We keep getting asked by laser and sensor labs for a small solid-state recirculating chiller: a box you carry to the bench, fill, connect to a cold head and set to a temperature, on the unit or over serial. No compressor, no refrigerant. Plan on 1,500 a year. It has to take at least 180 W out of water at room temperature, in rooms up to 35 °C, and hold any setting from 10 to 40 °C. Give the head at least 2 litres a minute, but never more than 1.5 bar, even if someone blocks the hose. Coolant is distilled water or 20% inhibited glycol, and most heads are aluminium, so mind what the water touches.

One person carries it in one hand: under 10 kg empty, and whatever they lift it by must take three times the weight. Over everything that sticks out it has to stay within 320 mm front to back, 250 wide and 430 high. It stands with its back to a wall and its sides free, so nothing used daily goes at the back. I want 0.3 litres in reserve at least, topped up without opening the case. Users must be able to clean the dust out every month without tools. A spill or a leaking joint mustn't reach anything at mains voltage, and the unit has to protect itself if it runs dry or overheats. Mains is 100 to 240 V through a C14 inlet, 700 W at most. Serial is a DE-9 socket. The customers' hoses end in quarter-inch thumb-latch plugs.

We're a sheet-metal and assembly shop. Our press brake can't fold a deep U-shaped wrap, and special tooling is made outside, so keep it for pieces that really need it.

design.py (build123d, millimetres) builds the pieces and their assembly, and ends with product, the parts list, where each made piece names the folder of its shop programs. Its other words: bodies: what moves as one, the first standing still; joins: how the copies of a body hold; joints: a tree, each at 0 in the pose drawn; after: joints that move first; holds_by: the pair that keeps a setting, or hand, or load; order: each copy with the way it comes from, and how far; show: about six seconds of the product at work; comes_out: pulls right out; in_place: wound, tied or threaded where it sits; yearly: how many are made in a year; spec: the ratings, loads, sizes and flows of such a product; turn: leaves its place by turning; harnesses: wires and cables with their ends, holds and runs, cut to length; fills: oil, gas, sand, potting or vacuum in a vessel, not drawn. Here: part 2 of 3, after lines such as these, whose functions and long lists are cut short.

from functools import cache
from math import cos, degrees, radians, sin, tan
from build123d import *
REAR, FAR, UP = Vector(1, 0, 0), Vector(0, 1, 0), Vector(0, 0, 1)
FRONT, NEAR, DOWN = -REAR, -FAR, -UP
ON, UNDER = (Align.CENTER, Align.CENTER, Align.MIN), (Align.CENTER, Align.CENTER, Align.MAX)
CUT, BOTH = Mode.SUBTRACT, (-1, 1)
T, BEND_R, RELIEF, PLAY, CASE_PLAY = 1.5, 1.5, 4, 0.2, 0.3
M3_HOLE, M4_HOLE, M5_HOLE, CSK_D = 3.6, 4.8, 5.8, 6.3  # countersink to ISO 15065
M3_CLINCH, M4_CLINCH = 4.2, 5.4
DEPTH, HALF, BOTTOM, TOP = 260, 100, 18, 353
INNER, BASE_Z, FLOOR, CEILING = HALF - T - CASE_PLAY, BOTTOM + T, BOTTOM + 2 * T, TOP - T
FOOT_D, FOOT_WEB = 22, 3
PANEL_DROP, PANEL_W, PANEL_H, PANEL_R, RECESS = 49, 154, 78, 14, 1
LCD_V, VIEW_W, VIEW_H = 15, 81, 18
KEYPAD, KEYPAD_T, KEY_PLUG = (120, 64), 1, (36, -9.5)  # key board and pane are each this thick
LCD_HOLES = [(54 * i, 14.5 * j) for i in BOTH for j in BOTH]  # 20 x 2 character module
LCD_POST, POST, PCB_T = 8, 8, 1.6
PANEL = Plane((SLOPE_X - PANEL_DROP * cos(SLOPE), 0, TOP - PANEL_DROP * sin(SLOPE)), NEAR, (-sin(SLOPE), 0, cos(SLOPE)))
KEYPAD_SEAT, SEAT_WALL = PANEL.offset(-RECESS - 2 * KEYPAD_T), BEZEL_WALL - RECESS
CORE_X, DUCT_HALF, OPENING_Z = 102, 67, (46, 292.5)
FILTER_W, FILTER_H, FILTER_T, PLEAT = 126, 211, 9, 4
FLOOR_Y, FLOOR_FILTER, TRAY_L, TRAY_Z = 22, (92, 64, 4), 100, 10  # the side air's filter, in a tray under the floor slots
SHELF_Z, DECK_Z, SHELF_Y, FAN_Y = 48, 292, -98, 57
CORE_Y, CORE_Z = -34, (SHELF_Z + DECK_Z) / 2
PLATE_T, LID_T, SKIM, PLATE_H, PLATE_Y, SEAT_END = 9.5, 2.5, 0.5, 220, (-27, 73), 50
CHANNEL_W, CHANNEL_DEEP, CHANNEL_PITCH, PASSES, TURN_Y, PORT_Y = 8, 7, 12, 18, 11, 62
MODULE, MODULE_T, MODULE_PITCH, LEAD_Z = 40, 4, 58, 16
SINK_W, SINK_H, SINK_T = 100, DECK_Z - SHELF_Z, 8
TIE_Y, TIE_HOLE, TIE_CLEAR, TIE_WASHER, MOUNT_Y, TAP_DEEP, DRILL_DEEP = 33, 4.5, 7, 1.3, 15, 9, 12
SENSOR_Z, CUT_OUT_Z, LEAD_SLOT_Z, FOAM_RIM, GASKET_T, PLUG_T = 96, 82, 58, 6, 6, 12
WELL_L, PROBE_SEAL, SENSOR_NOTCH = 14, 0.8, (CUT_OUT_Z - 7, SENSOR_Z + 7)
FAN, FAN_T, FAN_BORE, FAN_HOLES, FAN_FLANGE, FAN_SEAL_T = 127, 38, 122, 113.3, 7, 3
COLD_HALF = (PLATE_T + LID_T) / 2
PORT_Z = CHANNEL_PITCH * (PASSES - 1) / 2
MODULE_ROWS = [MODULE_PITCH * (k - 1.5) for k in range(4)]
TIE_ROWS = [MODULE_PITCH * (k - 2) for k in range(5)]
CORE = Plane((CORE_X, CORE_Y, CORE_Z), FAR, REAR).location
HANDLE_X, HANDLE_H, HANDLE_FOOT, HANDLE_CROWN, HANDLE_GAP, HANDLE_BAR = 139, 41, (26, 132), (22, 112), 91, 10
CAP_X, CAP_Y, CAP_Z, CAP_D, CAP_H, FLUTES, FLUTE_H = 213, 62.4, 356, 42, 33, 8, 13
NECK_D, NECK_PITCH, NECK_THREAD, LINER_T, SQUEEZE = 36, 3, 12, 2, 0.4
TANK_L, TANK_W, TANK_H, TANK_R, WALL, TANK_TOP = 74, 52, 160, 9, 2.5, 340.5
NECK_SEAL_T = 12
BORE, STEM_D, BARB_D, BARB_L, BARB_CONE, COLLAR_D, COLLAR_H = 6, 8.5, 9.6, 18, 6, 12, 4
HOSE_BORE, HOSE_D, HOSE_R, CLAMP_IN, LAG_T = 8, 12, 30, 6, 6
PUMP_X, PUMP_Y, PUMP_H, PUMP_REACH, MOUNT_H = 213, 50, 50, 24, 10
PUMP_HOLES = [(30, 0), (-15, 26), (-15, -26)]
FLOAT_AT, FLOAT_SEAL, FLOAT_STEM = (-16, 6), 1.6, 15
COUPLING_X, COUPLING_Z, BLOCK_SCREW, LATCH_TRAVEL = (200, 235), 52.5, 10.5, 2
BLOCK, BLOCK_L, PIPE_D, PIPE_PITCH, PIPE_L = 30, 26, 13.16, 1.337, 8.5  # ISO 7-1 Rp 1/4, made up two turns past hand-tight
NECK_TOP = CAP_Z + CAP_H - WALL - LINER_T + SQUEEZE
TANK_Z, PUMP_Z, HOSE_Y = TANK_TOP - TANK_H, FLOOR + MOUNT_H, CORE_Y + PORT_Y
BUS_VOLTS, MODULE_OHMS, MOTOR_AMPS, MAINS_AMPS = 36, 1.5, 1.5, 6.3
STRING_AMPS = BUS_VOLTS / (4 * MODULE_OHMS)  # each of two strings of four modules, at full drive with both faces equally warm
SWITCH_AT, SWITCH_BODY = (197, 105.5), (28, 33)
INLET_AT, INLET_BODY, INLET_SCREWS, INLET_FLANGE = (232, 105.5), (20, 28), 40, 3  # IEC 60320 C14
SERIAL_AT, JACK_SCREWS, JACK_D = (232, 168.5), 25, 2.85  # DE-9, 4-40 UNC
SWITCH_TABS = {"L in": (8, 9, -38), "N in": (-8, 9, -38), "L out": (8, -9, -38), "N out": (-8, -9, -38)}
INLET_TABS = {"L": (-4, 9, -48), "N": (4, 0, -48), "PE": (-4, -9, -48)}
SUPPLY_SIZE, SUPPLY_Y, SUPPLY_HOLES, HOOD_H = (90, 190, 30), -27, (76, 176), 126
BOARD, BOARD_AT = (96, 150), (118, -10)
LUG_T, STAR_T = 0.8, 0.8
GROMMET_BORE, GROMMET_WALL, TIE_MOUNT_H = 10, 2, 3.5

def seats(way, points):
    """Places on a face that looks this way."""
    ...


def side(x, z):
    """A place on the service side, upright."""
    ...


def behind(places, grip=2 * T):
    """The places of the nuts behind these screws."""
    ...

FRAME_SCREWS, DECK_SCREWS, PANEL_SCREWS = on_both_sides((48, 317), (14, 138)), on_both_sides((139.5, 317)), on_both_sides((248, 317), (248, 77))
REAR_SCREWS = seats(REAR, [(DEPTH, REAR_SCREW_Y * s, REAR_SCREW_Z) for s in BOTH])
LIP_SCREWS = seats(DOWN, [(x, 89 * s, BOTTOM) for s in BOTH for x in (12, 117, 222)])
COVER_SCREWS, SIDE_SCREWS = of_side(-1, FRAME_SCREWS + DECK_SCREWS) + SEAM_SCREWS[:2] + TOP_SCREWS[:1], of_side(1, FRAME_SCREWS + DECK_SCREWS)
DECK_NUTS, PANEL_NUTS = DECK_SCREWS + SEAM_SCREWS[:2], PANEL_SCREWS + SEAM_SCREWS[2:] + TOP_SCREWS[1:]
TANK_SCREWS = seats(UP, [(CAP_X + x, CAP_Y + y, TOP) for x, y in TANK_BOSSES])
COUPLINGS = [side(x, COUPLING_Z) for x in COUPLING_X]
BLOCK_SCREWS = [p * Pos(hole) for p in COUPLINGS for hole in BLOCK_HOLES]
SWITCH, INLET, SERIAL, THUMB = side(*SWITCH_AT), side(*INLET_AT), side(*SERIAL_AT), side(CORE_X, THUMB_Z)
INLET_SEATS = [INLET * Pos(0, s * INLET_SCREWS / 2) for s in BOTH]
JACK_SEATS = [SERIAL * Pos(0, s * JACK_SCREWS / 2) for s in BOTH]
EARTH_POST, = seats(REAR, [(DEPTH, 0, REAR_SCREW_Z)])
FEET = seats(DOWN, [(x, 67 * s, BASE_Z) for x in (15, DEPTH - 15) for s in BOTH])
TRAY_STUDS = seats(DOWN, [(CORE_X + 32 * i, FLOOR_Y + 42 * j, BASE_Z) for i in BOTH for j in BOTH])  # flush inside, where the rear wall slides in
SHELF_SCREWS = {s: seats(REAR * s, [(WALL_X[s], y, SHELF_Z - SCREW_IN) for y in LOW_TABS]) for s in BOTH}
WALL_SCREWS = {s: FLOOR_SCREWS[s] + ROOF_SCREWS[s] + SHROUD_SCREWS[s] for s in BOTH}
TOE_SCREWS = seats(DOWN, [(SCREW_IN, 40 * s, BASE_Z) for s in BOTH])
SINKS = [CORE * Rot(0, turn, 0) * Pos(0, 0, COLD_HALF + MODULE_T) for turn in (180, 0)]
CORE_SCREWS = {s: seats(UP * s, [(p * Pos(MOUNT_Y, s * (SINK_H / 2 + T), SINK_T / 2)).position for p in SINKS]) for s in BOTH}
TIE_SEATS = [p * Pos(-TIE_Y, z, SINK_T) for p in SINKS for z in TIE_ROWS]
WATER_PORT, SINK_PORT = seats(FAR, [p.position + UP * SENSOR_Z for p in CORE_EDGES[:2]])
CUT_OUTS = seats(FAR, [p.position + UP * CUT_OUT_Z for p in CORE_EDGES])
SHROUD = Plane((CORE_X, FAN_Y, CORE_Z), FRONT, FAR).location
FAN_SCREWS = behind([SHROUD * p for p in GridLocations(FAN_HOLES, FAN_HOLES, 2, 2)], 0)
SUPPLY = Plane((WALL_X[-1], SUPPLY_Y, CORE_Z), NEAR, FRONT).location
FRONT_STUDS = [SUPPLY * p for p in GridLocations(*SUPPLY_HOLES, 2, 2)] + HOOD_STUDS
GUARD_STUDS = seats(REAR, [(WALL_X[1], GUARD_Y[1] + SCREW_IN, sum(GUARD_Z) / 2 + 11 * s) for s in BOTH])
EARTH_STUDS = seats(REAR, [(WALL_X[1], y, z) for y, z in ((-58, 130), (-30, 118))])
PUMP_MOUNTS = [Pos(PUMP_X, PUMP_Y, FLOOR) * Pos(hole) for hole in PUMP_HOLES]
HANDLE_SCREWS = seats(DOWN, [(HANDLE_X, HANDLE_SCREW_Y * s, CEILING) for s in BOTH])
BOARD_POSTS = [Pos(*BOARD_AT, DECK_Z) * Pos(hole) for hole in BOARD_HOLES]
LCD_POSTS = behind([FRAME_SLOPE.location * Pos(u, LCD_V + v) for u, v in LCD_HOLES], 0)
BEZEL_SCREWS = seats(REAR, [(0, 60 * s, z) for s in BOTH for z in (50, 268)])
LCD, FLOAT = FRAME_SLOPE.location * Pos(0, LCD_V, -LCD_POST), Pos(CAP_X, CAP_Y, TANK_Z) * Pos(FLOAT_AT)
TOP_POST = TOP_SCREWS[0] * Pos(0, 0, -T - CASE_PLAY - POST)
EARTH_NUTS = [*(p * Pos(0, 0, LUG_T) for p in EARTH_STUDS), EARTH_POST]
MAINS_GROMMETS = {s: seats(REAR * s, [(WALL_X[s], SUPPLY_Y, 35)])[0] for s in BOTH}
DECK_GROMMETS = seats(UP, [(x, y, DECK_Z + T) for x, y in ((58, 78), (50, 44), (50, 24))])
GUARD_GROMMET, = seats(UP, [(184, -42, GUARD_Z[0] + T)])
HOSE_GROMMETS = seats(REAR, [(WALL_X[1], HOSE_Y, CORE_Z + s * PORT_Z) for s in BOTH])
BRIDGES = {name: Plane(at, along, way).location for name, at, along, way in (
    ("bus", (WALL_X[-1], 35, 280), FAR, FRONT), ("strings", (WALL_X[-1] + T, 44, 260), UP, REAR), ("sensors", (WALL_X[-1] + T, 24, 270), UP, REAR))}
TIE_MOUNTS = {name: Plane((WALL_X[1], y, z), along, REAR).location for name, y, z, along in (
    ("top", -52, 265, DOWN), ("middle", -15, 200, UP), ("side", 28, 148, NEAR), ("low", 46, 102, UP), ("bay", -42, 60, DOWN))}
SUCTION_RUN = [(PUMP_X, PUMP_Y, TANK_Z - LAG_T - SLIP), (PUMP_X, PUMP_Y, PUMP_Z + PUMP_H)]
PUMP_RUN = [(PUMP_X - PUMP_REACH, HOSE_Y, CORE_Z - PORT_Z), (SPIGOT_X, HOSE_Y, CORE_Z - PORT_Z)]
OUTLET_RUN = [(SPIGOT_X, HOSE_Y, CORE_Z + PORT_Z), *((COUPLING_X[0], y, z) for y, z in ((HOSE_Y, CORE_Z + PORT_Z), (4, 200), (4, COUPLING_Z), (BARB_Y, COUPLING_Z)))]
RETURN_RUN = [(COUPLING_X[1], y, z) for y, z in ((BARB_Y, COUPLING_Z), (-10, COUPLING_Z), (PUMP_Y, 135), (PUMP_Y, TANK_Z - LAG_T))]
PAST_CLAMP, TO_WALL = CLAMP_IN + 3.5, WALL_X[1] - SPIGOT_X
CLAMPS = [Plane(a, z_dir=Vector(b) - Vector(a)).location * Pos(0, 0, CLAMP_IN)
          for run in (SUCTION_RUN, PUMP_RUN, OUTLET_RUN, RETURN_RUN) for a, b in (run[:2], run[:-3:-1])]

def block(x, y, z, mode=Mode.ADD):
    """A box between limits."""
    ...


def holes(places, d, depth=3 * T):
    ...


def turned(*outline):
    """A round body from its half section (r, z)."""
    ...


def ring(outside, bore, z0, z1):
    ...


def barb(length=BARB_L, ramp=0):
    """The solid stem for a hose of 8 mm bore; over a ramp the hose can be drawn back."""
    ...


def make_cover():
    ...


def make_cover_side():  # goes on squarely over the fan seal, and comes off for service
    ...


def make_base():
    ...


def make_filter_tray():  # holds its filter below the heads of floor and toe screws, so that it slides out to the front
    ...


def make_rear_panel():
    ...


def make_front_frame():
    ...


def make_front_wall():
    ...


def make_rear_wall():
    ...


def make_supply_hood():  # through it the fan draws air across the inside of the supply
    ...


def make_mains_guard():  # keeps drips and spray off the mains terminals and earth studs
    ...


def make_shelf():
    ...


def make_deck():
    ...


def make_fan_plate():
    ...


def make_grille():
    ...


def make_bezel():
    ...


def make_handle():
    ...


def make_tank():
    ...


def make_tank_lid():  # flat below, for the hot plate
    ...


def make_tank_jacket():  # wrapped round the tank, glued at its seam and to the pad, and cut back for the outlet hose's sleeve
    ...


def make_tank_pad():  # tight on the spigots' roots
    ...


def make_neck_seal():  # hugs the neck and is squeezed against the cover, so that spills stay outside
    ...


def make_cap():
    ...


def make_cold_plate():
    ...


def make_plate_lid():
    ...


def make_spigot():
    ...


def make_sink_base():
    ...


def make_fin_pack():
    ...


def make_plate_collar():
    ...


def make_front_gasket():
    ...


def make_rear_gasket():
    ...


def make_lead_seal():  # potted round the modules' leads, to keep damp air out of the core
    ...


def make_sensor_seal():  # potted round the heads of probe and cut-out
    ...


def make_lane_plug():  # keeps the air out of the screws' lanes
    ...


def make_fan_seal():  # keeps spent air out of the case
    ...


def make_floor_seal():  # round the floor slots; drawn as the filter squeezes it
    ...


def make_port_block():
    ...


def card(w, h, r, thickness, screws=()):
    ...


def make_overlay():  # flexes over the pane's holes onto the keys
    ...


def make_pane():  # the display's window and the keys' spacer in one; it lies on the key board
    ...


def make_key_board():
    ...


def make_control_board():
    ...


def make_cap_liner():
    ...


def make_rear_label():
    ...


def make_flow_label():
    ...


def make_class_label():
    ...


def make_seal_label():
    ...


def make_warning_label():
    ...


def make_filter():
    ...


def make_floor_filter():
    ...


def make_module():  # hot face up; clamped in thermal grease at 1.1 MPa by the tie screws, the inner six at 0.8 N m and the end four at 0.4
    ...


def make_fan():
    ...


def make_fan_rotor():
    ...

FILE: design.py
def make_pump():
    outlet = Plane((-PUMP_REACH, HOSE_Y - PUMP_Y, CORE_Z - PORT_Z - PUMP_Z), z_dir=FRONT)
    with BuildPart() as pump:
        add(turned((0, 0), (35, 0), (35, 7), (24, 7), (24, 28), (29, 28), (29, 46), (6, 46), (6, PUMP_H), (0, PUMP_H)))
        with Locations(outlet):
            Cylinder(6, PUMP_REACH, align=UNDER)
        with Locations(outlet, (0, 0, PUMP_H)):
            add(barb())
            Hole(BORE / 2, BARB_L)
        add(ring(50, 0, 32, 42), mode=CUT)
        holes(PUMP_HOLES, 4, 7)
    return pump.part


def make_pump_mount():
    return turned((2, 0), (6, 0), (6, MOUNT_H), (2, MOUNT_H), (2, MOUNT_H + 7), (0, MOUNT_H + 7), (0, 5), (2, 5))


def make_supply():
    w, h, d = SUPPLY_SIZE
    with BuildPart() as supply:
        Box(w, h, d, align=ON)
        with Locations((0, 0, d)), GridLocations(0, h - 14, 1, 2):  # terminal strips: mains below, 36 V above
            Box(w, 14, d - 18, align=UNDER, mode=CUT)
        with Locations((0, 0, T)), GridLocations(*SUPPLY_HOLES, 2, 2):  # feet
            Box(18, 18, d, align=ON, mode=CUT)
            Hole(M4_HOLE / 2)
        with Locations((0, 0, 7)), GridLocations(0, 10, 1, 12):  # the air's way from side to side
            Box(w, 7, 20, align=ON, mode=CUT)
    return supply.part


def make_display():
    with BuildPart() as display:
        with Locations((0, 0, -PCB_T)):
            add(card(116, 37, 1, PCB_T, LCD_HOLES))
            Box(10, 4.5, 6, align=UNDER)
        Box(94, 26, 9.5, align=ON)
        with Locations((0, 0, 7.5)):
            add(make_display_glass(), mode=CUT)
    return display.part


def make_display_glass():
    return card(VIEW_W + 4, VIEW_H + 4, 0.5, 2)


def make_switch():
    w, h = SWITCH_BODY
    with BuildPart() as switch:
        add(card(36, 40, 1, 2))
        Box(w, h, 30, align=UNDER)
        with BuildSketch(Plane.YZ):  # guards
            with BuildLine():
                Polyline((-13.5, 6), (-13.5, 2), (13.5, 2), (13.5, 6))
                ThreePointArc((13.5, 6), (0, 10), (-13.5, 6))
            make_face()
        extrude(amount=9, both=True)
        block((-6.3, 6.3), (-13.5, 13.5), (-7, 10), CUT)
        with BuildSketch(Plane.YZ):  # snap barbs
            for s in BOTH:
                Polygon(*[(s * h / 2, -T), (s * h / 2, -7), (s * (h / 2 + 0.8), -T)][::s], align=None)
        extrude(amount=5, both=True)
        with Locations(*SWITCH_TABS.values()):
            Box(6.3, 0.8, 8, align=ON)
    return switch.part


def make_rocker():
    with BuildPart() as rocker:
        with BuildSketch(Plane.YZ):
            Polygon((-12, -2), (12, -2), (12.5, 2), (10, 9), (0, 5.5), (-12, 4.5), align=None)
        extrude(amount=6.2, both=True)
    return rocker.part


def make_inlet():
    with BuildPart() as inlet:
        with BuildSketch() as plate:
            Polygon((0, -27), (11.5, -18), (11.5, 18), (0, 27), (-11.5, 18), (-11.5, -18), align=None)
            fillet(plate.vertices(), 5)
        extrude(amount=INLET_FLANGE)
        with Locations((0, 0, -15)):
            add(card(*INLET_BODY, 3, 19))
        with BuildSketch(Plane.XY.offset(4)) as mouth:
            Polygon((-8.2, -12.2), (3.5, -12.2), (8.2, -7), (8.2, 7), (3.5, 12.2), (-8.2, 12.2), align=None)
            fillet(mouth.vertices(), 1.5)
        extrude(amount=-17, mode=CUT)
        with Locations((0, 0, INLET_FLANGE)), GridLocations(0, INLET_SCREWS, 1, 2):
            CounterSinkHole(M3_HOLE / 2, CSK_D / 2, INLET_FLANGE, 90)
        add(make_inlet_filter(), mode=CUT)
    return inlet.part


def make_inlet_filter():
    with BuildPart() as can:
        with Locations((0, 0, -40)):
            add(card(*INLET_BODY, 3, 25))
        with Locations((-2, -7, -15), (-2, 7, -15), (2, 0, -15)):
            Box(4, 2, 17, align=ON)
        with Locations(*INLET_TABS.values()):
            Box(6.3, 0.8, 8, align=ON)
    return can.part


def d_shape(inset, z0, z1):
    with BuildPart() as body:
        with BuildSketch(Plane.XY.offset(z0)) as outline:
            Trapezoid(17 - 2 * inset, 8 - 2 * inset, 80, rotation=-90)
            fillet(outline.vertices(), 2.5 - inset)
        extrude(amount=z1 - z0)
    return body.part


def make_serial_socket():
    with BuildPart() as shell:
        with Locations((0, 0, -T - 1)):
            add(card(12.5, 31, 1, 1))
            with GridLocations(0, JACK_SCREWS, 1, 2):
                Cylinder(2.6, 3, align=UNDER)
                Hole(JACK_D / 2)
        add(d_shape(0, -7, 4.5))
        add(d_shape(0.6, -7, 4.5), mode=CUT)
    return shell.part


def make_serial_insert():
    with BuildPart() as insert:
        add(d_shape(0.6, -10, 4.5))
        holes([(x, 2.77 * (k - (n - 1) / 2), 4.5) for x, n in ((-1.42, 5), (1.42, 4)) for k in range(n)], 1.2, 6)
    return insert.part


def hexagon(flats, height):
    with BuildPart() as body:
        with BuildSketch():
            RegularPolygon(flats / 2, 6, major_radius=False)
        extrude(amount=height)
    return body.part


def make_coupling():  # socket for a 1/4 inch thumb-latch plug; its taper thread is drawn parallel
    with BuildPart() as body:
        Cylinder(PIPE_D / 2, PIPE_L + T, align=UNDER)
        add(hexagon(17.5, 5))
        add(turned((0, 5), (10, 5), (10, 17), (9, 18), (0, 18)))
        Hole(3.2)
        holes([(0, 0, 18)], 11.2, 14)
    return body.part


def make_latch():
    with BuildPart() as latch:
        with BuildSketch(Plane.XY.offset(18)):
            Circle(10)
            Rectangle(12, 13, align=ON[1:])
            Rectangle(15, 30, mode=Mode.INTERSECT)
            with Locations((0, LATCH_TRAVEL)):
                Circle(5.8, mode=CUT)
        extrude(amount=0.8)
        block((-6, 6), (12.2, 13), (8, 18))
    return latch.part


def make_hose_barb():
    with BuildPart() as fitting:
        Cylinder(PIPE_D / 2, PIPE_L + T, align=UNDER)
        add(hexagon(16, COLLAR_H))
        with Locations((0, 0, COLLAR_H)):
            add(barb())
        Hole(BORE / 2)
    return fitting.part


def make_hose(run, outside=HOSE_D, bore=HOSE_BORE, short=(0, 0)):
    with BuildPart() as hose:
        with BuildLine() as line:
            FilletPolyline(run, radius=HOSE_R) if len(run) > 2 else Line(run)
        path = line.wire().trim(short[0] / line.wire().length, 1 - short[1] / line.wire().length)
        with BuildSketch(Plane(path @ 0, z_dir=path % 0)):
            Circle(outside / 2)
            Circle(bore / 2, mode=CUT)
        sweep(path=path)
    return hose.part


def make_sleeve(run, start=PAST_CLAMP):
    return make_hose(run, HOSE_D + 2 * LAG_T, HOSE_D, (start, PAST_CLAMP))


def make_hose_clamp():
    with BuildPart() as clamp:
        Cylinder(HOSE_D / 2 + 0.5, 6)
        block((-2.5, 2.5), (0, HOSE_D / 2 + 3), (-3, 3))
        Hole(HOSE_D / 2 - 0.1)
    return clamp.part


def make_float_switch():  # float and stem as one
    with BuildPart() as switch:
        add(turned((0, -FLOAT_STEM), (4, -FLOAT_STEM), (4, 3), (3.5, 3), (3.5, 40), (9, 40), (9, 56), (3.5, 56), (3.5, 62), (0, 62)))
        add(hexagon(19, 3))
    return switch.part


def make_probe(sheath=0):
    with BuildPart() as probe:
        add(hexagon(8, 6))
        Cylinder(2, 6, align=UNDER)
        Cylinder(1.25, 6 + sheath, align=UNDER)
    return probe.part


def make_grommet(bore):
    r, groove, rim = bore / 2, bore / 2 + GROMMET_WALL, bore / 2 + GROMMET_WALL + 1.5
    return turned((r, -2 * T), (rim, -2 * T), (rim, -T), (groove, -T), (groove, 0), (rim, 0), (rim, T), (r, T))


def make_tie_mount():
    with BuildPart() as mount:
        add(card(12.5, 12.5, 1, 1))
        Box(8, 4, TIE_MOUNT_H, align=ON)
        block((-2, 2), (-2, 2), (1, 2.5), CUT)
    return mount.part


def make_foot():
    return turned((2.2, 0), (FOOT_D / 2, 0), (FOOT_D / 2 - 1, BASE_Z - 1), (FOOT_D / 2 - 2, BASE_Z), (5, BASE_Z), (5, FOOT_WEB), (2.2, FOOT_WEB))


# ---------------------------------------------------------------- fasteners
def cross_recess(d, top):
    with Locations((0, 0, top)), PolarLocations(0, 2, angular_range=180):
        Box(d, d / 4, d / 3, align=UNDER, mode=CUT)


def make_pan_screw(d, length):
    head, height = {2.9: (5.5, 2.4), 3: (5.6, 2.4), 4: (8, 3.1), 5: (9.5, 3.7)}[d]
    with BuildPart() as screw:
        Cylinder(head / 2, height, align=ON)
        fillet(screw.edges().sort_by(Axis.Z)[-1], height / 2)
        Cylinder(d / 2, length, align=UNDER)
        cross_recess(d, height)
    return screw.part


def make_sunk_screw(length):
    with BuildPart() as screw:
        add(turned((0, -length), (1.5, -length), (1.5, -1.65), (2.75, -0.4), (2.75, 0), (0, 0)))
        cross_recess(3, 0)
    return screw.part


def make_tie_screw():  # set in sealant, to keep damp air out of the core
    with BuildPart() as screw:
        Cylinder(3.5, 4, align=ON)
        Cylinder(2, 40, align=UNDER)
        with Locations((0, 0, 2)):
            add(hexagon(3, 2), mode=CUT)
    return screw.part


def knob(thread_end):
    """A knurled head with a shank below it, or a blind hole in it."""
    with BuildPart() as head:
        add(turned((0, thread_end), (2, thread_end), (2, 0), (3.5, 0), (3.5, 4), (5, 4), (5, 7), (4.5, 7.5), (0, 7.5)))
        with PolarLocations(5.1, 24):
            Box(0.6, 0.6, 16, rotation=(0, 0, 45), mode=CUT)
    return head.part


def make_thumb_screw():
    return knob(-10)


def make_thumb_nut():
    return knob(6)


def make_jack_screw():
    with BuildPart() as screw:
        add(hexagon(4.75, 4.8))
        Cylinder(JACK_D / 2, 6, align=UNDER)
        holes([(0, 0, 4.8)], JACK_D, 4)
    return screw.part


def make_nut(d, flats, height):
    with BuildPart() as nut:
        add(hexagon(flats, height))
        Hole(d / 2)
    return nut.part


def make_clinch_nut(d):
    shank, body, height = {3: (M3_CLINCH, 6.3, 1.5), 4: (M4_CLINCH, 7.9, 2)}[d]
    return turned((d / 2, -0.9), (shank / 2, -0.9), (shank / 2, 0), (body / 2, 0), (body / 2, height), (d / 2, height))


def make_standoff(length):
    return ring(M3_CLINCH, 3, 0, length)


def each(places, piece, lift=0):
    return [p * Pos(0, 0, lift) * piece for p in places]


if __name__ == "__main__":
    m3_nut, m4_nut, m4_screw, sunk_screw = make_clinch_nut(3), make_clinch_nut(4), make_pan_screw(4, 8), make_sunk_screw(8)
    lock_nut, stud = make_nut(4, 7, 3.2) + ring(6.6, 4, 3.2, 5), ring(4, 0, 0, 12)
    assembly = Compound(children=[
        Location() * make_base(),  # Base-1
        Location() * make_cover(),  # Cover-1
        Location() * make_cover_side(),  # Cover side-1
        Location() * make_rear_panel(),  # Rear panel-1
        Location() * make_front_frame(),  # Front frame-1
        Location() * make_front_wall(),  # Front wall-1
        Location() * make_rear_wall(),  # Rear wall-1
        Location() * make_supply_hood(),  # Supply hood-1
        Location() * make_mains_guard(),  # Mains guard-1
        Location() * make_shelf(),  # Shelf-1
        Location() * make_deck(),  # Deck-1
        Location() * make_fan_plate(),  # Fan plate-1
        Location() * make_grille(),  # Grille-1
        side(CORE_X, SHELF_Z + T + FILTER_H / 2) * Pos(0, 0, -T - BEND_R - FILTER_T) * make_filter(),  # Filter-1
        Location() * make_filter_tray(),  # Filter tray-1
        Pos(CORE_X, FLOOR_Y, TRAY_Z + T) * make_floor_filter(),  # Floor filter-1
        Pos(CORE_X, FLOOR_Y, TRAY_Z + T + FLOOR_FILTER[2]) * make_floor_seal(),  # Floor seal-1
        Location() * make_bezel(),  # Bezel-1
        PANEL.location * Pos(0, 0, -RECESS) * make_overlay(),  # Overlay-1
        KEYPAD_SEAT.offset(KEYPAD_T).location * make_pane(),  # Pane-1
        LCD * make_display(),  # Display-1
        LCD * Pos(0, 0, 7.5) * make_display_glass(),  # Display glass-1
        KEYPAD_SEAT.location * make_key_board(),  # Key board-1
        Pos(*BOARD_AT, DECK_Z + POST) * make_control_board(),  # Control board-1
        Pos(HANDLE_X, 0, TOP) * make_handle(),  # Handle-1
        Pos(CAP_X, CAP_Y, TANK_Z) * make_tank(),  # Tank-1
        Pos(CAP_X, CAP_Y, TANK_TOP) * make_tank_lid(),  # Tank lid-1
        Pos(CAP_X, CAP_Y, TANK_Z) * make_tank_jacket(),  # Tank jacket-1
        Pos(CAP_X, CAP_Y, TANK_Z - LAG_T) * make_tank_pad(),  # Tank pad-1
        Pos(CAP_X, CAP_Y, CEILING + 1 - NECK_SEAL_T) * make_neck_seal(),  # Neck seal-1
        Pos(CAP_X, CAP_Y, CAP_Z) * make_cap(),  # Cap-1
        Pos(CAP_X, CAP_Y, NECK_TOP - SQUEEZE) * make_cap_liner(),  # Cap liner-1
        FLOAT * Pos(0, 0, WALL + FLOAT_SEAL) * make_float_switch(),  # Float switch-1
        FLOAT * Pos(0, 0, WALL) * ring(15, 8, 0, FLOAT_SEAL + SQUEEZE),  # Float seal-1
        FLOAT * Rot(180, 0, 0) * make_nut(8, 13, 6.8),  # Float nut-1
        CORE * Pos(0, 0, -COLD_HALF) * make_cold_plate(),  # Cold plate-1
        CORE * Pos(0, 0, COLD_HALF - LID_T) * make_plate_lid(),  # Plate lid-1
        *each([CORE * Pos(PORT_Y, s * PORT_Z) for s in BOTH], make_spigot(), COLD_HALF + SKIM),  # Spigot
        *each(SINKS, make_sink_base()),  # Sink base
        *each([p * Pos(0, z) for p in SINKS for z in MODULE_ROWS], make_fin_pack(), SINK_T),  # Fin pack
        *each([p * Pos(0, z) for p in SINKS for z in MODULE_ROWS], make_module(), -MODULE_T),  # Peltier module
        *each([p * Pos(0, z) for p in SINKS for z in TIE_ROWS], make_lane_plug(), SINK_T),  # Lane plug
        CORE * Pos(0, 0, -COLD_HALF) * make_plate_collar(),  # Plate collar-1
        CORE * Pos(0, 0, -COLD_HALF - GASKET_T) * make_front_gasket(),  # Front gasket-1
        CORE * Pos(0, 0, COLD_HALF) * make_rear_gasket(),  # Rear gasket-1
        *each(TIE_SEATS, ring(9, 4.3, 0, TIE_WASHER)),  # Spring washer
        *each(TIE_SEATS, make_tie_screw(), TIE_WASHER),  # Tie screw
        *each([CORE * Pos(0, 0, z) for z in (COLD_HALF, -COLD_HALF - GASKET_T)], make_lead_seal()),  # Lead seal
        CORE * make_sensor_seal(),  # Sensor seal-1
        WATER_PORT * ring(8, 4, 0, 1),  # Probe seal-1
        WATER_PORT * Pos(0, 0, PROBE_SEAL) * make_probe(18),  # Water probe-1
        SINK_PORT * make_probe(),  # Thermistor-1
        CUT_OUTS[0] * make_probe(),  # Thermal cut-out-1
        *each(CUT_OUTS[1:], make_probe()),  # Sink cut-out
        SHROUD * Pos(0, 0, T) * make_fan(),  # Fan-1
        SHROUD * Pos(0, 0, T) * make_fan_rotor(),  # Fan rotor-1
        SHROUD * Pos(0, 0, T + FAN_T) * make_fan_seal(),  # Fan seal-1
        Pos(PUMP_X, PUMP_Y, PUMP_Z) * make_pump(),  # Pump-1
        *each(PUMP_MOUNTS, make_pump_mount()),  # Pump mount
        SUPPLY * make_supply(),  # Power supply-1
        SWITCH * make_switch(),  # Power switch-1
        SWITCH * make_rocker(),  # Rocker-1
        INLET * make_inlet(),  # Mains inlet-1
        INLET * make_inlet_filter(),  # Inlet filter-1
        SERIAL * make_serial_socket(),  # Serial socket-1
        SERIAL * make_serial_insert(),  # Serial insert-1
        *each(JACK_SEATS, make_jack_screw()),  # Jack screw
        *each(COUPLINGS, make_port_block(), -T),  # Port block
        *each(COUPLINGS, make_coupling()),  # Coupling
        *each(COUPLINGS, make_latch()),  # Coupling latch
        *each(behind(COUPLINGS, 2 * T + BLOCK_L), make_hose_barb()),  # Hose barb
        Location() * make_hose(SUCTION_RUN),  # Suction hose-1
        Location() * make_hose(PUMP_RUN),  # Pump hose-1
        Location() * make_hose(OUTLET_RUN),  # Outlet hose-1
        Location() * make_hose(RETURN_RUN),  # Return hose-1
        Location() * make_sleeve(SUCTION_RUN),  # Suction sleeve-1
        Location() * make_sleeve(OUTLET_RUN, TO_WALL + T),  # Outlet sleeve-1
        Location() * make_sleeve(RETURN_RUN),  # Return sleeve-1
        *each(HOSE_GROMMETS, ring(HOSE_D + 2 * LAG_T, HOSE_D, PAST_CLAMP - TO_WALL, -2 * T)),  # Duct sleeve
        *each(CLAMPS, make_hose_clamp()),  # Hose clamp
        *each(HOSE_GROMMETS, make_grommet(HOSE_D)),  # Hose grommet
        *each([*MAINS_GROMMETS.values(), *DECK_GROMMETS, GUARD_GROMMET], make_grommet(GROMMET_BORE)),  # Grommet
        *each(TIE_MOUNTS.values(), make_tie_mount()),  # Tie mount
        *each(FEET, make_foot()),  # Foot
        Plane.YZ.offset(DEPTH).location * Pos(0, 10) * make_rear_label(),  # Rear label-1
        side(219.5, 29) * make_flow_label(),  # Flow label-1
        side(196, 168) * make_class_label(),  # Class label-1
        side(195.5, 142) * make_warning_label(),  # Warning label-1
        FRAME_SCREWS[0] * make_seal_label(),  # Seal label-1
        THUMB * Pos(0, 0, T) * make_thumb_screw(),  # Thumb screw-1
        EARTH_POST * Pos(0, 0, 4) * make_thumb_nut(),  # Thumb nut-1
        *each([*EARTH_STUDS, EARTH_POST * Pos(0, 0, -T)], stud, -T),  # Earth stud
        *each([*EARTH_STUDS, EARTH_POST, *LIP_SCREWS], ring(8, 4.3, 0, STAR_T)),  # Earth washer
        *each(EARTH_NUTS, make_nut(4, 7, 3.2), STAR_T),  # Earth nut
        *each(FRONT_STUDS + GUARD_STUDS, stud, -T),  # Wall stud
        *each(FRONT_STUDS + GUARD_STUDS, lock_nut, T),  # Stud nut
        *each(HANDLE_SCREWS, ring(6, 5, -8, 0), -T),  # Handle insert
        *each(HANDLE_SCREWS, ring(15, 5.3, 0, 1)),  # Handle washer
        *each(HANDLE_SCREWS, make_pan_screw(5, 10), 1),  # Handle screw, thread lock
        *each(COVER_SCREWS + SIDE_SCREWS, sunk_screw),  # Cover screw
        *each(PANEL_NUTS + REAR_SCREWS, sunk_screw),  # Panel screw
        *each(BLOCK_SCREWS, sunk_screw),  # Block screw
        *each(INLET_SEATS, sunk_screw, INLET_FLANGE),  # Inlet screw
        *each(TANK_SCREWS, sunk_screw),  # Tank screw
        *each(BEZEL_SCREWS, make_pan_screw(2.9, 9.5), T),  # Bezel screw
        *each(FAN_SCREWS, make_pan_screw(4, 16)),  # Fan screw
        *each(behind(FAN_SCREWS, T + FAN_FLANGE), lock_nut),  # Fan nut
        *each(FEET, m4_screw, FOOT_WEB),  # Foot screw
        *each(LIP_SCREWS, m4_screw, STAR_T),  # Lip screw
        *each(TRAY_STUDS, stud, -T),  # Tray stud
        *each(TOE_SCREWS, m4_screw),  # Toe screw
        *each(WALL_SCREWS[-1] + WALL_SCREWS[1], m4_screw),  # Wall screw
        *each(SHELF_SCREWS[-1] + SHELF_SCREWS[1], m4_screw),  # Shelf screw
        *each(CORE_SCREWS[-1] + CORE_SCREWS[1], m4_screw),  # Core screw
        *each(behind(PUMP_MOUNTS, T), make_pan_screw(4, 6)),  # Mount screw, thread lock
        *each(BOARD_POSTS, make_pan_screw(3, 5), POST + PCB_T),  # Board screw
        *each(LCD_POSTS, make_pan_screw(3, 5), LCD_POST + PCB_T),  # Display screw
        *each([*BOARD_POSTS, TOP_POST], make_standoff(POST)),  # Standoff
        *each(LCD_POSTS, make_standoff(LCD_POST)),  # Display standoff
        *each(behind(LIP_SCREWS) + behind(FEET, T), m4_nut),  # Base nut
        *each(TRAY_STUDS, lock_nut, T),  # Tray nut
        *each(behind(WALL_SCREWS[-1] + WALL_SCREWS[1]), m4_nut),  # Wall nut
        *each(behind(SHELF_SCREWS[-1] + SHELF_SCREWS[1]), m4_nut),  # Shelf nut
        *each(behind(TOE_SCREWS), m4_nut),  # Toe nut
        *each(behind([THUMB], 2 * T + CASE_PLAY), m4_nut),  # Grille nut
        *each(behind(REAR_SCREWS), m3_nut),  # Sill nut
        *each(behind(FRAME_SCREWS, 2 * T + CASE_PLAY), m3_nut),  # Frame nut
        *each(behind(DECK_NUTS, 2 * T + CASE_PLAY), m3_nut),  # Deck nut
        *each(behind(PANEL_NUTS, 2 * T + CASE_PLAY), m3_nut),  # Panel nut
        *each(behind(INLET_SEATS, T), m3_nut),  # Inlet nut
    ])


# ---------------------------------------------------------------- product
def made(material, finish, *names):
    return {name: {"folder": name.lower().replace(" ", "_"), "material": material, "finish": finish} for name in names}


def bought(what, *names, **words):
    return {name: {"bought": what, **words} for name in names}


def thread(male, d, pitch, z0, z1, x=0, y=0):
    return {"male": male, "d": d, "pitch": pitch, "from": [x, y, z0], "to": [x, y, z1]}


def copies(name, count, first=1):
    return [f"{name}-{first + k}" for k in range(count)]


def put(names, way, travel=30):
    return {"put": [names] if isinstance(names, str) else names, "from": way, "travel": travel}


def fit(name, places, first=1, travel=14):
    """Steps that bring copies in along their own axes, those of one way together."""
    ways = {}
    for copy, place in zip(copies(name, len(places), first), places):
        ways.setdefault(tuple(round(v, 6) for v in Plane(place).z_dir), []).append(copy)
    return [put(names, way, travel) for way, names in ways.items()]


def group(name, first, *steps):
    return {"group": name, "steps": [{"put": [first]}, *steps]}


def joined(how, host, *names):
    return [[name, host, how] for name in names]


def end(copy, by, place, **more):
    """A wire end that leaves this place along its z."""
    return {"on": copy, "by": by, "at": place.position, "out": Plane(place).z_dir, "row": Plane(place).x_dir, **more}


def plug(ref, **more):
    return {"board": "Control board-1", "ref": ref, **more}


def spades(copy, place, tabs, *names):  # pushed on outside the case, before the unit goes into its cut-out
    pins = {name.split()[0]: (place * Pos(tabs[name]) * Pos(0, 0, 7)).position for name in names}
    return {"on": copy, "by": "spade 6.3", "at": sum(pins.values(), Vector()) / len(pins), "out": FAR, "row": REAR, "pins": pins}


def module_lead(n, colour, by="lead"):
    """A lead of module n. Red is the lower one in the front bank; the rear bank is turned over, so there it is the upper."""
    bank = BOTH[n > 4]
    z = CORE_Z + MODULE_ROWS[(n - 1) % 4] + bank * BOTH[colour == "red"] * LEAD_Z
    return end(f"Peltier module-{n}", by, *seats(FAR, [(CORE_X + bank * (COLD_HALF + MODULE_T / 2), CORE_Y + MODULE / 2, z)]))


def harness(name, after, ends, runs, wires, bundle=0, **breakouts):
    ties = [*((tie, "Front wall-1", p) for tie, p in BRIDGES.items()),
            *((tie, f"Tie mount-{k}", p * Pos(0, 0, TIE_MOUNT_H)) for k, (tie, p) in enumerate(TIE_MOUNTS.items(), 1))]
    holds = {tie: {"tie": host, "at": (p * Pos(0, 0, bundle / 2)).position, "along": Plane(p).x_dir} for tie, host, p in ties if any(tie in run for run in runs)}
    return {"name": name, "after": after, "ends": ends, "holds": holds | breakouts, "runs": runs, "wires": wires}


def cores(a, b, nets, size, colours, amps=0.1, pins="123456"):
    return [[net, f"{a}.{k}", f"{b}.{pin}", f"{size} {colour}", amps] for k, (net, colour, pin) in enumerate(zip(nets.split(), colours.split(), pins), 1)]


LIVE, NEUTRAL, EARTH = (f"AWG18 600 V {colour}" for colour in ("brown", "blue", "green-yellow"))

TERMINALS = {s: SUPPLY * Pos(0, s * SUPPLY_SIZE[1] / 2, 9) * Rot(-90 * s, 0, 0) for s in BOTH}
LUGS = [end(f"Earth stud-{k}", "ring M4", Plane(p.position + REAR * STAR_T, REAR, way).location) for k, p, way in zip((1, 2), EARTH_STUDS, (FAR, DOWN))]  # tinned
STRING_ENDS = ("STRING1", 1, "red"), ("STRING2", 8, "red"), ("RETURN", 5, "black"), ("RETURN", 4, "black")
HARNESSES = [
    harness("Inlet leads", "Inlet screw-2",
            {"inlet": spades("Inlet filter-1", INLET, INLET_TABS, "L", "N"), "switch": spades("Power switch-1", SWITCH, SWITCH_TABS, "L in", "N in")},
            [["inlet", 85, [215, -20, 118], "switch"]], [["L", "inlet.L", "switch.L", LIVE, MAINS_AMPS], ["N", "inlet.N", "switch.N", NEUTRAL, MAINS_AMPS]]),
    harness("Earth lead", "Wall screw-12", {"inlet": spades("Inlet filter-1", INLET, INLET_TABS, "PE"), "stud": LUGS[0]},
            [["stud", 110, [200, -19, 130], [228, -20, 104], "inlet"]], [["PE", "stud.1", "inlet.PE", EARTH]]),
    harness("Mains", "Wall screw-12",
            {"supply": end("Power supply-1", "ferrule", TERMINALS[-1], pitch=7.5), "switch": spades("Power switch-1", SWITCH, SWITCH_TABS, "L out", "N out"), "stud": LUGS[1]},
            [{"via": ["supply", 208, MAINS_GROMMETS[-1].position, MAINS_GROMMETS[1].position, [178, -32, 39], "bay"], "cover": "sleeve"},
             ["bay", 76, GUARD_GROMMET.position, [196, -30, 96], "switch"], ["bay", 54, GUARD_GROMMET.position, [178, -38, 90], "stud"]],
            [["L1", "switch.L", "supply.1", LIVE, MAINS_AMPS], ["N1", "switch.N", "supply.2", NEUTRAL, MAINS_AMPS], ["PE", "stud.1", "supply.3", EARTH]], 8),
    harness("Bus", "Board screw-6", {"supply": end("Power supply-1", "ferrule", TERMINALS[1], pitch=5), "board": plug("J1", fitted_in_place=True)},
            [["supply", 75, "bus"], {"via": ["bus", 165, [26, 60, 277], [38, 80, 274], DECK_GROMMETS[0].position, [68, 70, 340], "board"], "cover": "sleeve"}],
            cores("board", "supply", "VIN VIN GND GND", "AWG16", "red red black black", STRING_AMPS + 0.6), 7.5),
    # a link is two modules' own leads, spliced and sleeved
    *(harness(f"Module link {n}", "Peltier module-8", {"a": module_lead(n, "black"), "b": module_lead(to, "red", "solder")},
              [["a", 34, "b"]], cores("a", "b", f"LINK{n}", "AWG18 PTFE", "black", STRING_AMPS)) for n, to in ((1, 2), (2, 3), (3, 4), (8, 7), (7, 6), (6, 5))),
    harness("Module strings", "Peltier module-8",
            {"board": plug("J2", fitted_in_place=True, after="Board screw-6"), **{f"m{n}": module_lead(n, colour) for _, n, colour in STRING_ENDS}},
            [["strings", 105, DECK_GROMMETS[1].position, [66, 30, 326], "board"],
             *([name, mm, [94, 8, z], [94, 10, 228], [94, 24, 228], [60, 42, 235], "strings"] for name, mm, z in (("m1", 275, 72), ("m4", 165, 268))),
             *([name, mm, [110, 8, z], [110, 10, 228], [110, 44, 228], [100, 49, 236], [60, 46, 238], "strings"] for name, mm, z in (("m5", 285, 72), ("m8", 175, 268)))],
            [[net, f"board.{k}", f"m{n}.1", f"AWG18 PTFE {colour}", STRING_AMPS] for k, (net, n, colour) in enumerate(STRING_ENDS, 1)], 4.5),
    harness("Sensors", "Board screw-6",
            {"board": plug("J7", fitted_in_place=True), **{name: end(copy, by, p * Pos(0, 0, 6)) for name, copy, by, p in (
                ("water", "Water probe-1", "lead", WATER_PORT * Pos(0, 0, PROBE_SEAL)), ("sink", "Thermistor-1", "lead", SINK_PORT),
                ("cut", "Thermal cut-out-1", "lead", CUT_OUTS[0]), ("front", "Sink cut-out-1", "solder", CUT_OUTS[1]), ("rear", "Sink cut-out-2", "solder", CUT_OUTS[2]))}},
            [["water", 90, [80, 50, 264], [40, 26, 256], "sensors", 105, DECK_GROMMETS[2].position, [60, -12, 302], "board"],
             *([name, mm, *way, [40, 26, 256], "sensors"] for name, mm, *way in (("sink", 75), ("front", 75), ("cut", 92, [80, 50, 252]), ("rear", 128, [116, 48, 246], [80, 51, 244])))],
            [[net, a, b, "AWG26 white"] for net, a, b in (
                ("T_WATER", "board.1", "water.1"), ("GND", "board.2", "water.2"), ("T_SINK", "board.3", "sink.1"), ("GND", "board.4", "sink.2"),
                ("GO", "board.5", "cut.1"), ("GO2", "cut.2", "rear.1"), ("GO3", "rear.2", "front.1"), ("RUN", "board.6", "front.2"))], 4),  # the three cut-outs lie in series
    harness("Display lead", "Toe screw-2", {"board": plug("J8"), "display": end("Display-1", "JST PH 4", *behind([LCD], PCB_T + 6))},
            [["board", 70, [68, -25, 326], "display"]], cores("board", "display", "GND +5V SDA SCL", "AWG26", "black red blue yellow")),
    harness("Key lead", "@overlay", {"board": plug("J9", after="Toe screw-2"), "keys": {"board": "Key board-1", "ref": "J1"}},
            [["board", 75, "keys"]], cores("board", "keys", "+5V KEY1 KEY2 KEY3 KEY4 GND", "AWG26", "red white grey violet orange black")),
    # four leads tied together; the serial socket's is soldered before the socket is fitted
    harness("Rear loom", "Tank screw-4",
            {**{ref: plug(ref) for ref in ("J3", "J4", "J6")}, "J5": plug("J5", fitted_in_place=True),
             "fan": end("Fan-1", "lead", *seats(REAR, [(CORE_X + FAN / 2 - 0.5, FAN_Y + 20, CORE_Z)])),
             "pump": end("Pump-1", "lead", *seats(FRONT, [(PUMP_X - PUMP_REACH, PUMP_Y, PUMP_Z + 15)])),
             "float": end("Float switch-1", "lead", *behind([FLOAT], FLOAT_STEM - WALL - FLOAT_SEAL)),
             "serial": end("Serial insert-1", "solder", *behind([SERIAL], 10), pins={str(k): (SERIAL * Pos(-1.42, 2.77 * (3 - k), -10)).position for k in (2, 3, 5)})},
            [*([ref, 58, [173, y, 322], "fork"] for ref, y in (("J3", -38), ("J4", -48), ("J5", -58), ("J6", -68))), ["fork", 31, "top"],
             ["pump", 68, "low", 62, [176, 44, 142], "side", 80, "middle", 88, [176, -52, 253], "top"], ["fan", 66, "side"], ["float", 64, [180, 46, 150], "side"], ["serial", 150, [176, -52, 248], "top"]],
            [*cores("J3", "fan", "+12V FAN_N", "AWG24", "red black", MOTOR_AMPS), *cores("J4", "pump", "+12V PUMP_N", "AWG24", "red black", MOTOR_AMPS),
             *cores("J5", "float", "LEVEL GND", "AWG26", "yellow yellow"), *cores("J6", "serial", "RS_TX RS_RX GND", "AWG26", "green white black", pins="235")], 5,
            fork={"at": [178, -52, 294], "along": DOWN}),
]
HOSES = {"Suction hose-1": ("Tank-1", "Pump-1"), "Pump hose-1": ("Pump-1", "Spigot-1"),
         "Outlet hose-1": ("Spigot-2", "Hose barb-1"), "Return hose-1": ("Hose barb-2", "Tank-1")}
SLEEVES = {f"{run} sleeve": f"{run} hose-1" for run in ("Suction", "Outlet", "Return")}
FAN_UNIT = "brushless axial fan 127 x 38, 12 V 18 W, 340 m3/h"
SWITCH_UNIT = "snap-in 2-pole rocker switch with thermal circuit breaker, 250 V 10 A"
INLET_UNIT = "IEC 60320 C14 mains inlet with line filter, 250 V 10 A"
SERIAL_UNIT = "DE-9 socket, solder cups, 4-40 inserts"
DISPLAY_UNIT = "LCD module 20 x 2, I2C, LED backlight, 5 V 0.3 W"
COUPLING_UNIT = "valved quick coupling 1/4 inch with thumb latch, R 1/4 with thread sealant, EPDM seals"

product = {
    "name": "Portable thermoelectric recirculating chiller",
    "yearly": 1500,
    "pieces": {
        **made("aluminium 5052-H32", "black paint", "Cover", "Cover side", "Rear panel", "Grille"),
        **made("aluminium 5052-H32", "aluminium", "Base", "Front frame", "Front wall", "Rear wall", "Shelf", "Deck", "Fan plate", "Supply hood", "Mains guard", "Filter tray"),
        **made("ABS V0", "black plastic", "Bezel"),
        **made("PA6-GF30", "black plastic", "Handle"),
        **made("PP", "white plastic", "Tank"),
        "Tank lid": {"folder": "tank_lid", "material": "PP", "finish": "white plastic", "threads": [thread(True, NECK_D, NECK_PITCH, NECK_TOP - TANK_TOP - NECK_THREAD, NECK_TOP - TANK_TOP)]},
        "Cap": {"folder": "cap", "material": "PP", "finish": "white plastic", "threads": [thread(False, NECK_D, NECK_PITCH, CAP_H - WALL - LINER_T - NECK_THREAD, CAP_H - WALL)]},
        **made("rubber EPDM", "black rubber", "Cap liner"),
        **made("aluminium 6061-T6", "aluminium", "Cold plate", "Plate lid", "Spigot", "Sink base"),
        **made("aluminium 3003 brazing sheet", "aluminium", "Fin pack"),
        **made("foam", "#c8b46e plastic", "Plate collar", "Front gasket", "Rear gasket"),
        **made("foam", "black plastic", "Lane plug", "Fan seal", "Neck seal", "Tank jacket", "Tank pad", "Floor seal"),
        **made("cast polyurethane", "black plastic", "Lead seal", "Sensor seal"),
        **made("acetal (POM)", "white plastic", "Port block"),
        **made("PET", "#e6dfcd plastic", "Overlay"),
        **made("PET", "#d2d4d6 plastic", "Rear label", "Flow label", "Class label", "Warning label", "Seal label"),
        **made("PC", "clear", "Pane"),
        **made("FR4", "green plastic", "Control board", "Key board"),
        **bought("washable pleated mesh air filter 126 x 211 x 9", "Filter", material="fabric", finish="#1d1d2b plastic", grams=30),
        **bought("washable flat mesh air filter 92 x 64 x 4, with pull tab", "Floor filter", material="fabric", finish="#1d1d2b plastic", grams=15),
        **bought(f"Peltier module 40 x 40 x 4, 127 couples, {MODULE_OHMS} ohm, lapped and edge-sealed, run at 9 V 42 W", "Peltier module", material="alumina", finish="white plastic", grams=25),
        **bought(FAN_UNIT, "Fan", "Fan rotor", material="PBT-GF30", finish="black plastic", grams=160),
        **bought("magnet-drive centrifugal pump, brushless 12 V 18 W, 7 m head, 8 mm barbs", "Pump", material="PPS-GF40", finish="black plastic", grams=260,
                 threads=[thread(False, 4, 0.7, 0, 7, *hole) for hole in PUMP_HOLES]),
        **bought("rubber mount 12 x 10, M4 male and female", "Pump mount", material="rubber NR", finish="black rubber", grams=4,
                 threads=[thread(False, 4, 0.7, 0, 5), thread(True, 4, 0.7, MOUNT_H, MOUNT_H + 7)]),
        **bought("enclosed power supply 100-240 V in, 36 V 550 W out, fused, covered terminals, sides vented for forced air", "Power supply", material="aluminium 5052-H32", finish="aluminium", grams=850),
        **bought(DISPLAY_UNIT, "Display", material="FR4", finish="black plastic", grams=35),
        **bought(DISPLAY_UNIT, "Display glass", finish="#86a516 plastic", grams=10),
        **bought(SWITCH_UNIT, "Power switch", material="PA6", finish="#9aa0a6 plastic", grams=35),
        **bought(SWITCH_UNIT, "Rocker", material="PA6", finish="black plastic", grams=3),
        **bought(INLET_UNIT, "Mains inlet", material="PA6", finish="black plastic", grams=10),
        **bought(INLET_UNIT, "Inlet filter", finish="zinc steel", grams=35),
        **bought(SERIAL_UNIT, "Serial socket", finish="zinc steel", grams=5, threads=[thread(False, JACK_D, 0.635, -T, -T - 4, 0, s * JACK_SCREWS / 2) for s in BOTH]),
        **bought(SERIAL_UNIT, "Serial insert", material="PBT-GF30", finish="black plastic", grams=2),
        **bought("jack screw 4-40 x 6", "Jack screw", finish="brass", threads=[thread(True, JACK_D, 0.635, 0, -6)]),
        **bought(COUPLING_UNIT, "Coupling", material="acetal (POM)", finish="white plastic", grams=10, threads=[thread(True, PIPE_D, PIPE_PITCH, 0, -PIPE_L - T)]),
        **bought(COUPLING_UNIT, "Coupling latch", material="stainless steel 316", finish="stainless steel", grams=2),
        **bought("hose barb 8 mm, R 1/4, with thread sealant", "Hose barb", material="PP", finish="white plastic", threads=[thread(True, PIPE_D, PIPE_PITCH, 0, -PIPE_L - T)]),
        **bought("soft ether-PU hose 8 x 12, 5 bar, cut to length", "Suction hose", "Pump hose", "Outlet hose", "Return hose", material="TPU", finish="#dfe6e8 plastic", tube=HOSE_D),
        **bought("closed-cell pipe insulation 12 x 6, slit and self-sealing, cut to length", *SLEEVES, "Duct sleeve", material="foam", finish="black rubber"),
        **bought("self-adhesive cable tie mount 12.5 x 12.5", "Tie mount", material="PA6", finish="white plastic"),
        **bought("ear hose clamp 13.3", "Hose clamp", material="stainless steel 304", finish="stainless steel"),
        **bought("reed float switch, M8 stem, 50 V 0.5 A", "Float switch", material="PP", finish="white plastic", grams=10, threads=[thread(True, 8, 1.25, -2, -FLOAT_STEM)]),
        **bought("sealing washer 8 x 15 x 2", "Float seal", material="rubber EPDM", finish="black rubber"),
        **bought("NTC thermistor probe 10 k, M4 stud", "Thermistor", finish="stainless steel", grams=3, threads=[thread(True, 4, 0.7, 0, -6)]),
        **bought("bimetal thermal cut-out, opens at 70 C, gold contacts, M4 stud", "Thermal cut-out", finish="aluminium", grams=4, threads=[thread(True, 4, 0.7, 0, -6)]),
        **bought("bimetal thermal cut-out, opens at 90 C, gold contacts, M4 stud", "Sink cut-out", finish="aluminium", grams=4, threads=[thread(True, 4, 0.7, 0, -6)]),
        **bought("NTC immersion probe 10 k, sheath 2.5 x 18, M4", "Water probe", material="stainless steel 316", finish="stainless steel", grams=4, threads=[thread(True, 4, 0.7, 0, -6)]),
        **bought("sealing washer 4 x 8 x 1", "Probe seal", material="rubber EPDM", finish="black rubber"),
        **bought("grommet 12 bore for a 16 hole", "Hose grommet", material="rubber EPDM", finish="black rubber"),
        **bought("grommet 10 bore for a 14 hole", "Grommet", material="rubber EPDM", finish="black rubber"),
        **bought("screw-on rubber foot 22 x 19.5 with steel washer", "Foot", material="rubber", finish="black rubber"),
        **bought("knurled thumb screw M4x10", "Thumb screw", material="brass C360", finish="brass", threads=[thread(True, 4, 0.7, 0, -10)]),
        **bought("knurled blind thumb nut M4", "Thumb nut", material="brass C360", finish="brass", threads=[thread(False, 4, 0.7, 0, 6)]),
        **bought("serrated lock washer DIN 6798 A 4.3", "Earth washer", material="stainless spring steel 301", finish="stainless steel"),  # bites through the coat
        **bought("large washer ISO 7093 5", "Handle washer", material="stainless steel 304", finish="stainless steel"),
        **bought("conical spring washer DIN 6796 4", "Spring washer", material="stainless spring steel 301", finish="stainless steel"),
        **bought("countersunk cross screw ISO 7046 M3x8", "Cover screw", "Panel screw", "Block screw", "Inlet screw", material="stainless steel 304", finish="stainless steel", threads=[thread(True, 3, 0.5, -1.65, -8)]),
        **bought("countersunk thread-forming screw 3x8 for plastics", "Tank screw", material="stainless steel 304", finish="stainless steel", threads=[thread(True, 3, -1.3, -1.65, -8)]),
        **bought("ISO7045 M4x8", "Foot screw", "Lip screw", "Toe screw", "Wall screw", "Shelf screw", "Core screw"),
        **bought("ISO7045 M3x5", "Board screw", "Display screw"),
        **bought("STUD M4x12", "Earth stud", "Wall stud", "Tray stud"),
        **bought("ISO10511 M4", "Fan nut", "Stud nut", "Tray nut"),
        **bought("CLINCH M4", "Base nut", "Wall nut", "Shelf nut", "Toe nut", "Grille nut"),
        **bought("CLINCH M3", "Sill nut", "Frame nut", "Deck nut", "Panel nut", "Inlet nut"),
        **{name: {"bought": what} for name, what in {
            "Tie screw": "ISO4762 M4x40", "Handle screw, thread lock": "ISO7045 M5x10", "Mount screw, thread lock": "ISO7045 M4x6", "Handle insert": "INSERT M5x8",
            "Bezel screw": "TAPPING 2.9x9.5", "Fan screw": "ISO7045 M4x16", "Float nut": "ISO4032 M8",
            "Earth nut": "ISO4032 M4", "Standoff": "STANDOFF M3x8", "Display standoff": "STANDOFF M3x8"}.items()},
    },
    "bodies": {"case": [], "rotor": ["Fan rotor-1"], "rocker": ["Rocker-1"], "cap": ["Cap-1", "Cap liner-1"], "thumb screw": ["Thumb screw-1"],
               "grille": ["Grille-1", "Filter-1"], "floor filter": ["Floor filter-1"], "outlet latch": ["Coupling latch-1"], "return latch": ["Coupling latch-2"]},
    "joins": [
        *joined("weld", "Tank-1", "Tank lid-1"),  # hot plate, in nests that align them; drawn without the melt allowance
        *joined("braze", "Plate lid-1", "Cold plate-1", *copies("Spigot", 2)),
        *joined("braze", "Sink base-1", *copies("Fin pack", 4)),
        *joined("braze", "Sink base-2", *copies("Fin pack", 4, 5)),
        *joined("glue", "Sink base-1", *copies("Lane plug", 5)),
        *joined("glue", "Sink base-2", *copies("Lane plug", 5, 6)),
        *joined("glue", "Fan-1", "Fan seal-1"),
        *joined("glue", "Base-1", "Floor seal-1"),
        *joined("glue", "Overlay-1", "Bezel-1", "Pane-1"),
        *joined("glue", "Key board-1", "Bezel-1", "Pane-1"),
        *joined("glue", "Front gasket-1", "Cold plate-1", "Plate collar-1", "Lead seal-2"),
        *joined("glue", "Rear gasket-1", "Plate lid-1", "Plate collar-1", "Lead seal-1"),
        *joined("glue", "Cold plate-1", "Sensor seal-1"),
        *joined("press", "Tank-1", "Tank pad-1"),
        *joined("glue", "Tank pad-1", "Tank jacket-1"),
        *([f"{sleeve}-1", hose, "glue"] for sleeve, hose in SLEEVES.items()),
        *joined("glue", "Rear wall-1", *copies("Tie mount", len(TIE_MOUNTS))),
        *joined("glue", "Cover-1", "Flow label-1", "Class label-1", "Warning label-1", "Seal label-1"),
        *joined("glue", "Rear panel-1", "Rear label-1"),
        *joined("snap", "Cover-1", "Power switch-1"),
        *joined("rests", "Grille-1", "Filter-1"),
        *joined("press", "Cap-1", "Cap liner-1"),  # pushed in past the thread's crests, which keep it
        *joined("press", "Handle-1", *copies("Handle insert", 2)),  # knurled and set hot
        # self-clinching: the sheet flows into each shank's groove
        *joined("press", "Base-1", *copies("Base nut", 10), *copies("Tray stud", 4), *copies("Sill nut", 2), "Earth stud-3"),
        *joined("press", "Front wall-1", *copies("Wall nut", 6), *copies("Wall stud", 6)),
        *joined("press", "Rear wall-1", *copies("Wall nut", 6, 7), *copies("Wall stud", 2, 7), *copies("Earth stud", 2)),
        *joined("press", "Shelf-1", *copies("Shelf nut", 4)),
        *joined("press", "Deck-1", *copies("Deck nut", 4), *copies("Standoff", 6), "Grille nut-1"),
        *joined("press", "Front frame-1", *copies("Frame nut", 4), *copies("Toe nut", 2), *copies("Display standoff", 4), "Standoff-7"),
        *joined("press", "Rear panel-1", *copies("Panel nut", 6)),
        *joined("press", "Cover-1", *copies("Inlet nut", 2)),
        *(join for k, (hose, ends) in enumerate(HOSES.items()) for join in joined("clamp", hose, *ends, *copies("Hose clamp", 2, 2 * k + 1))),
    ],
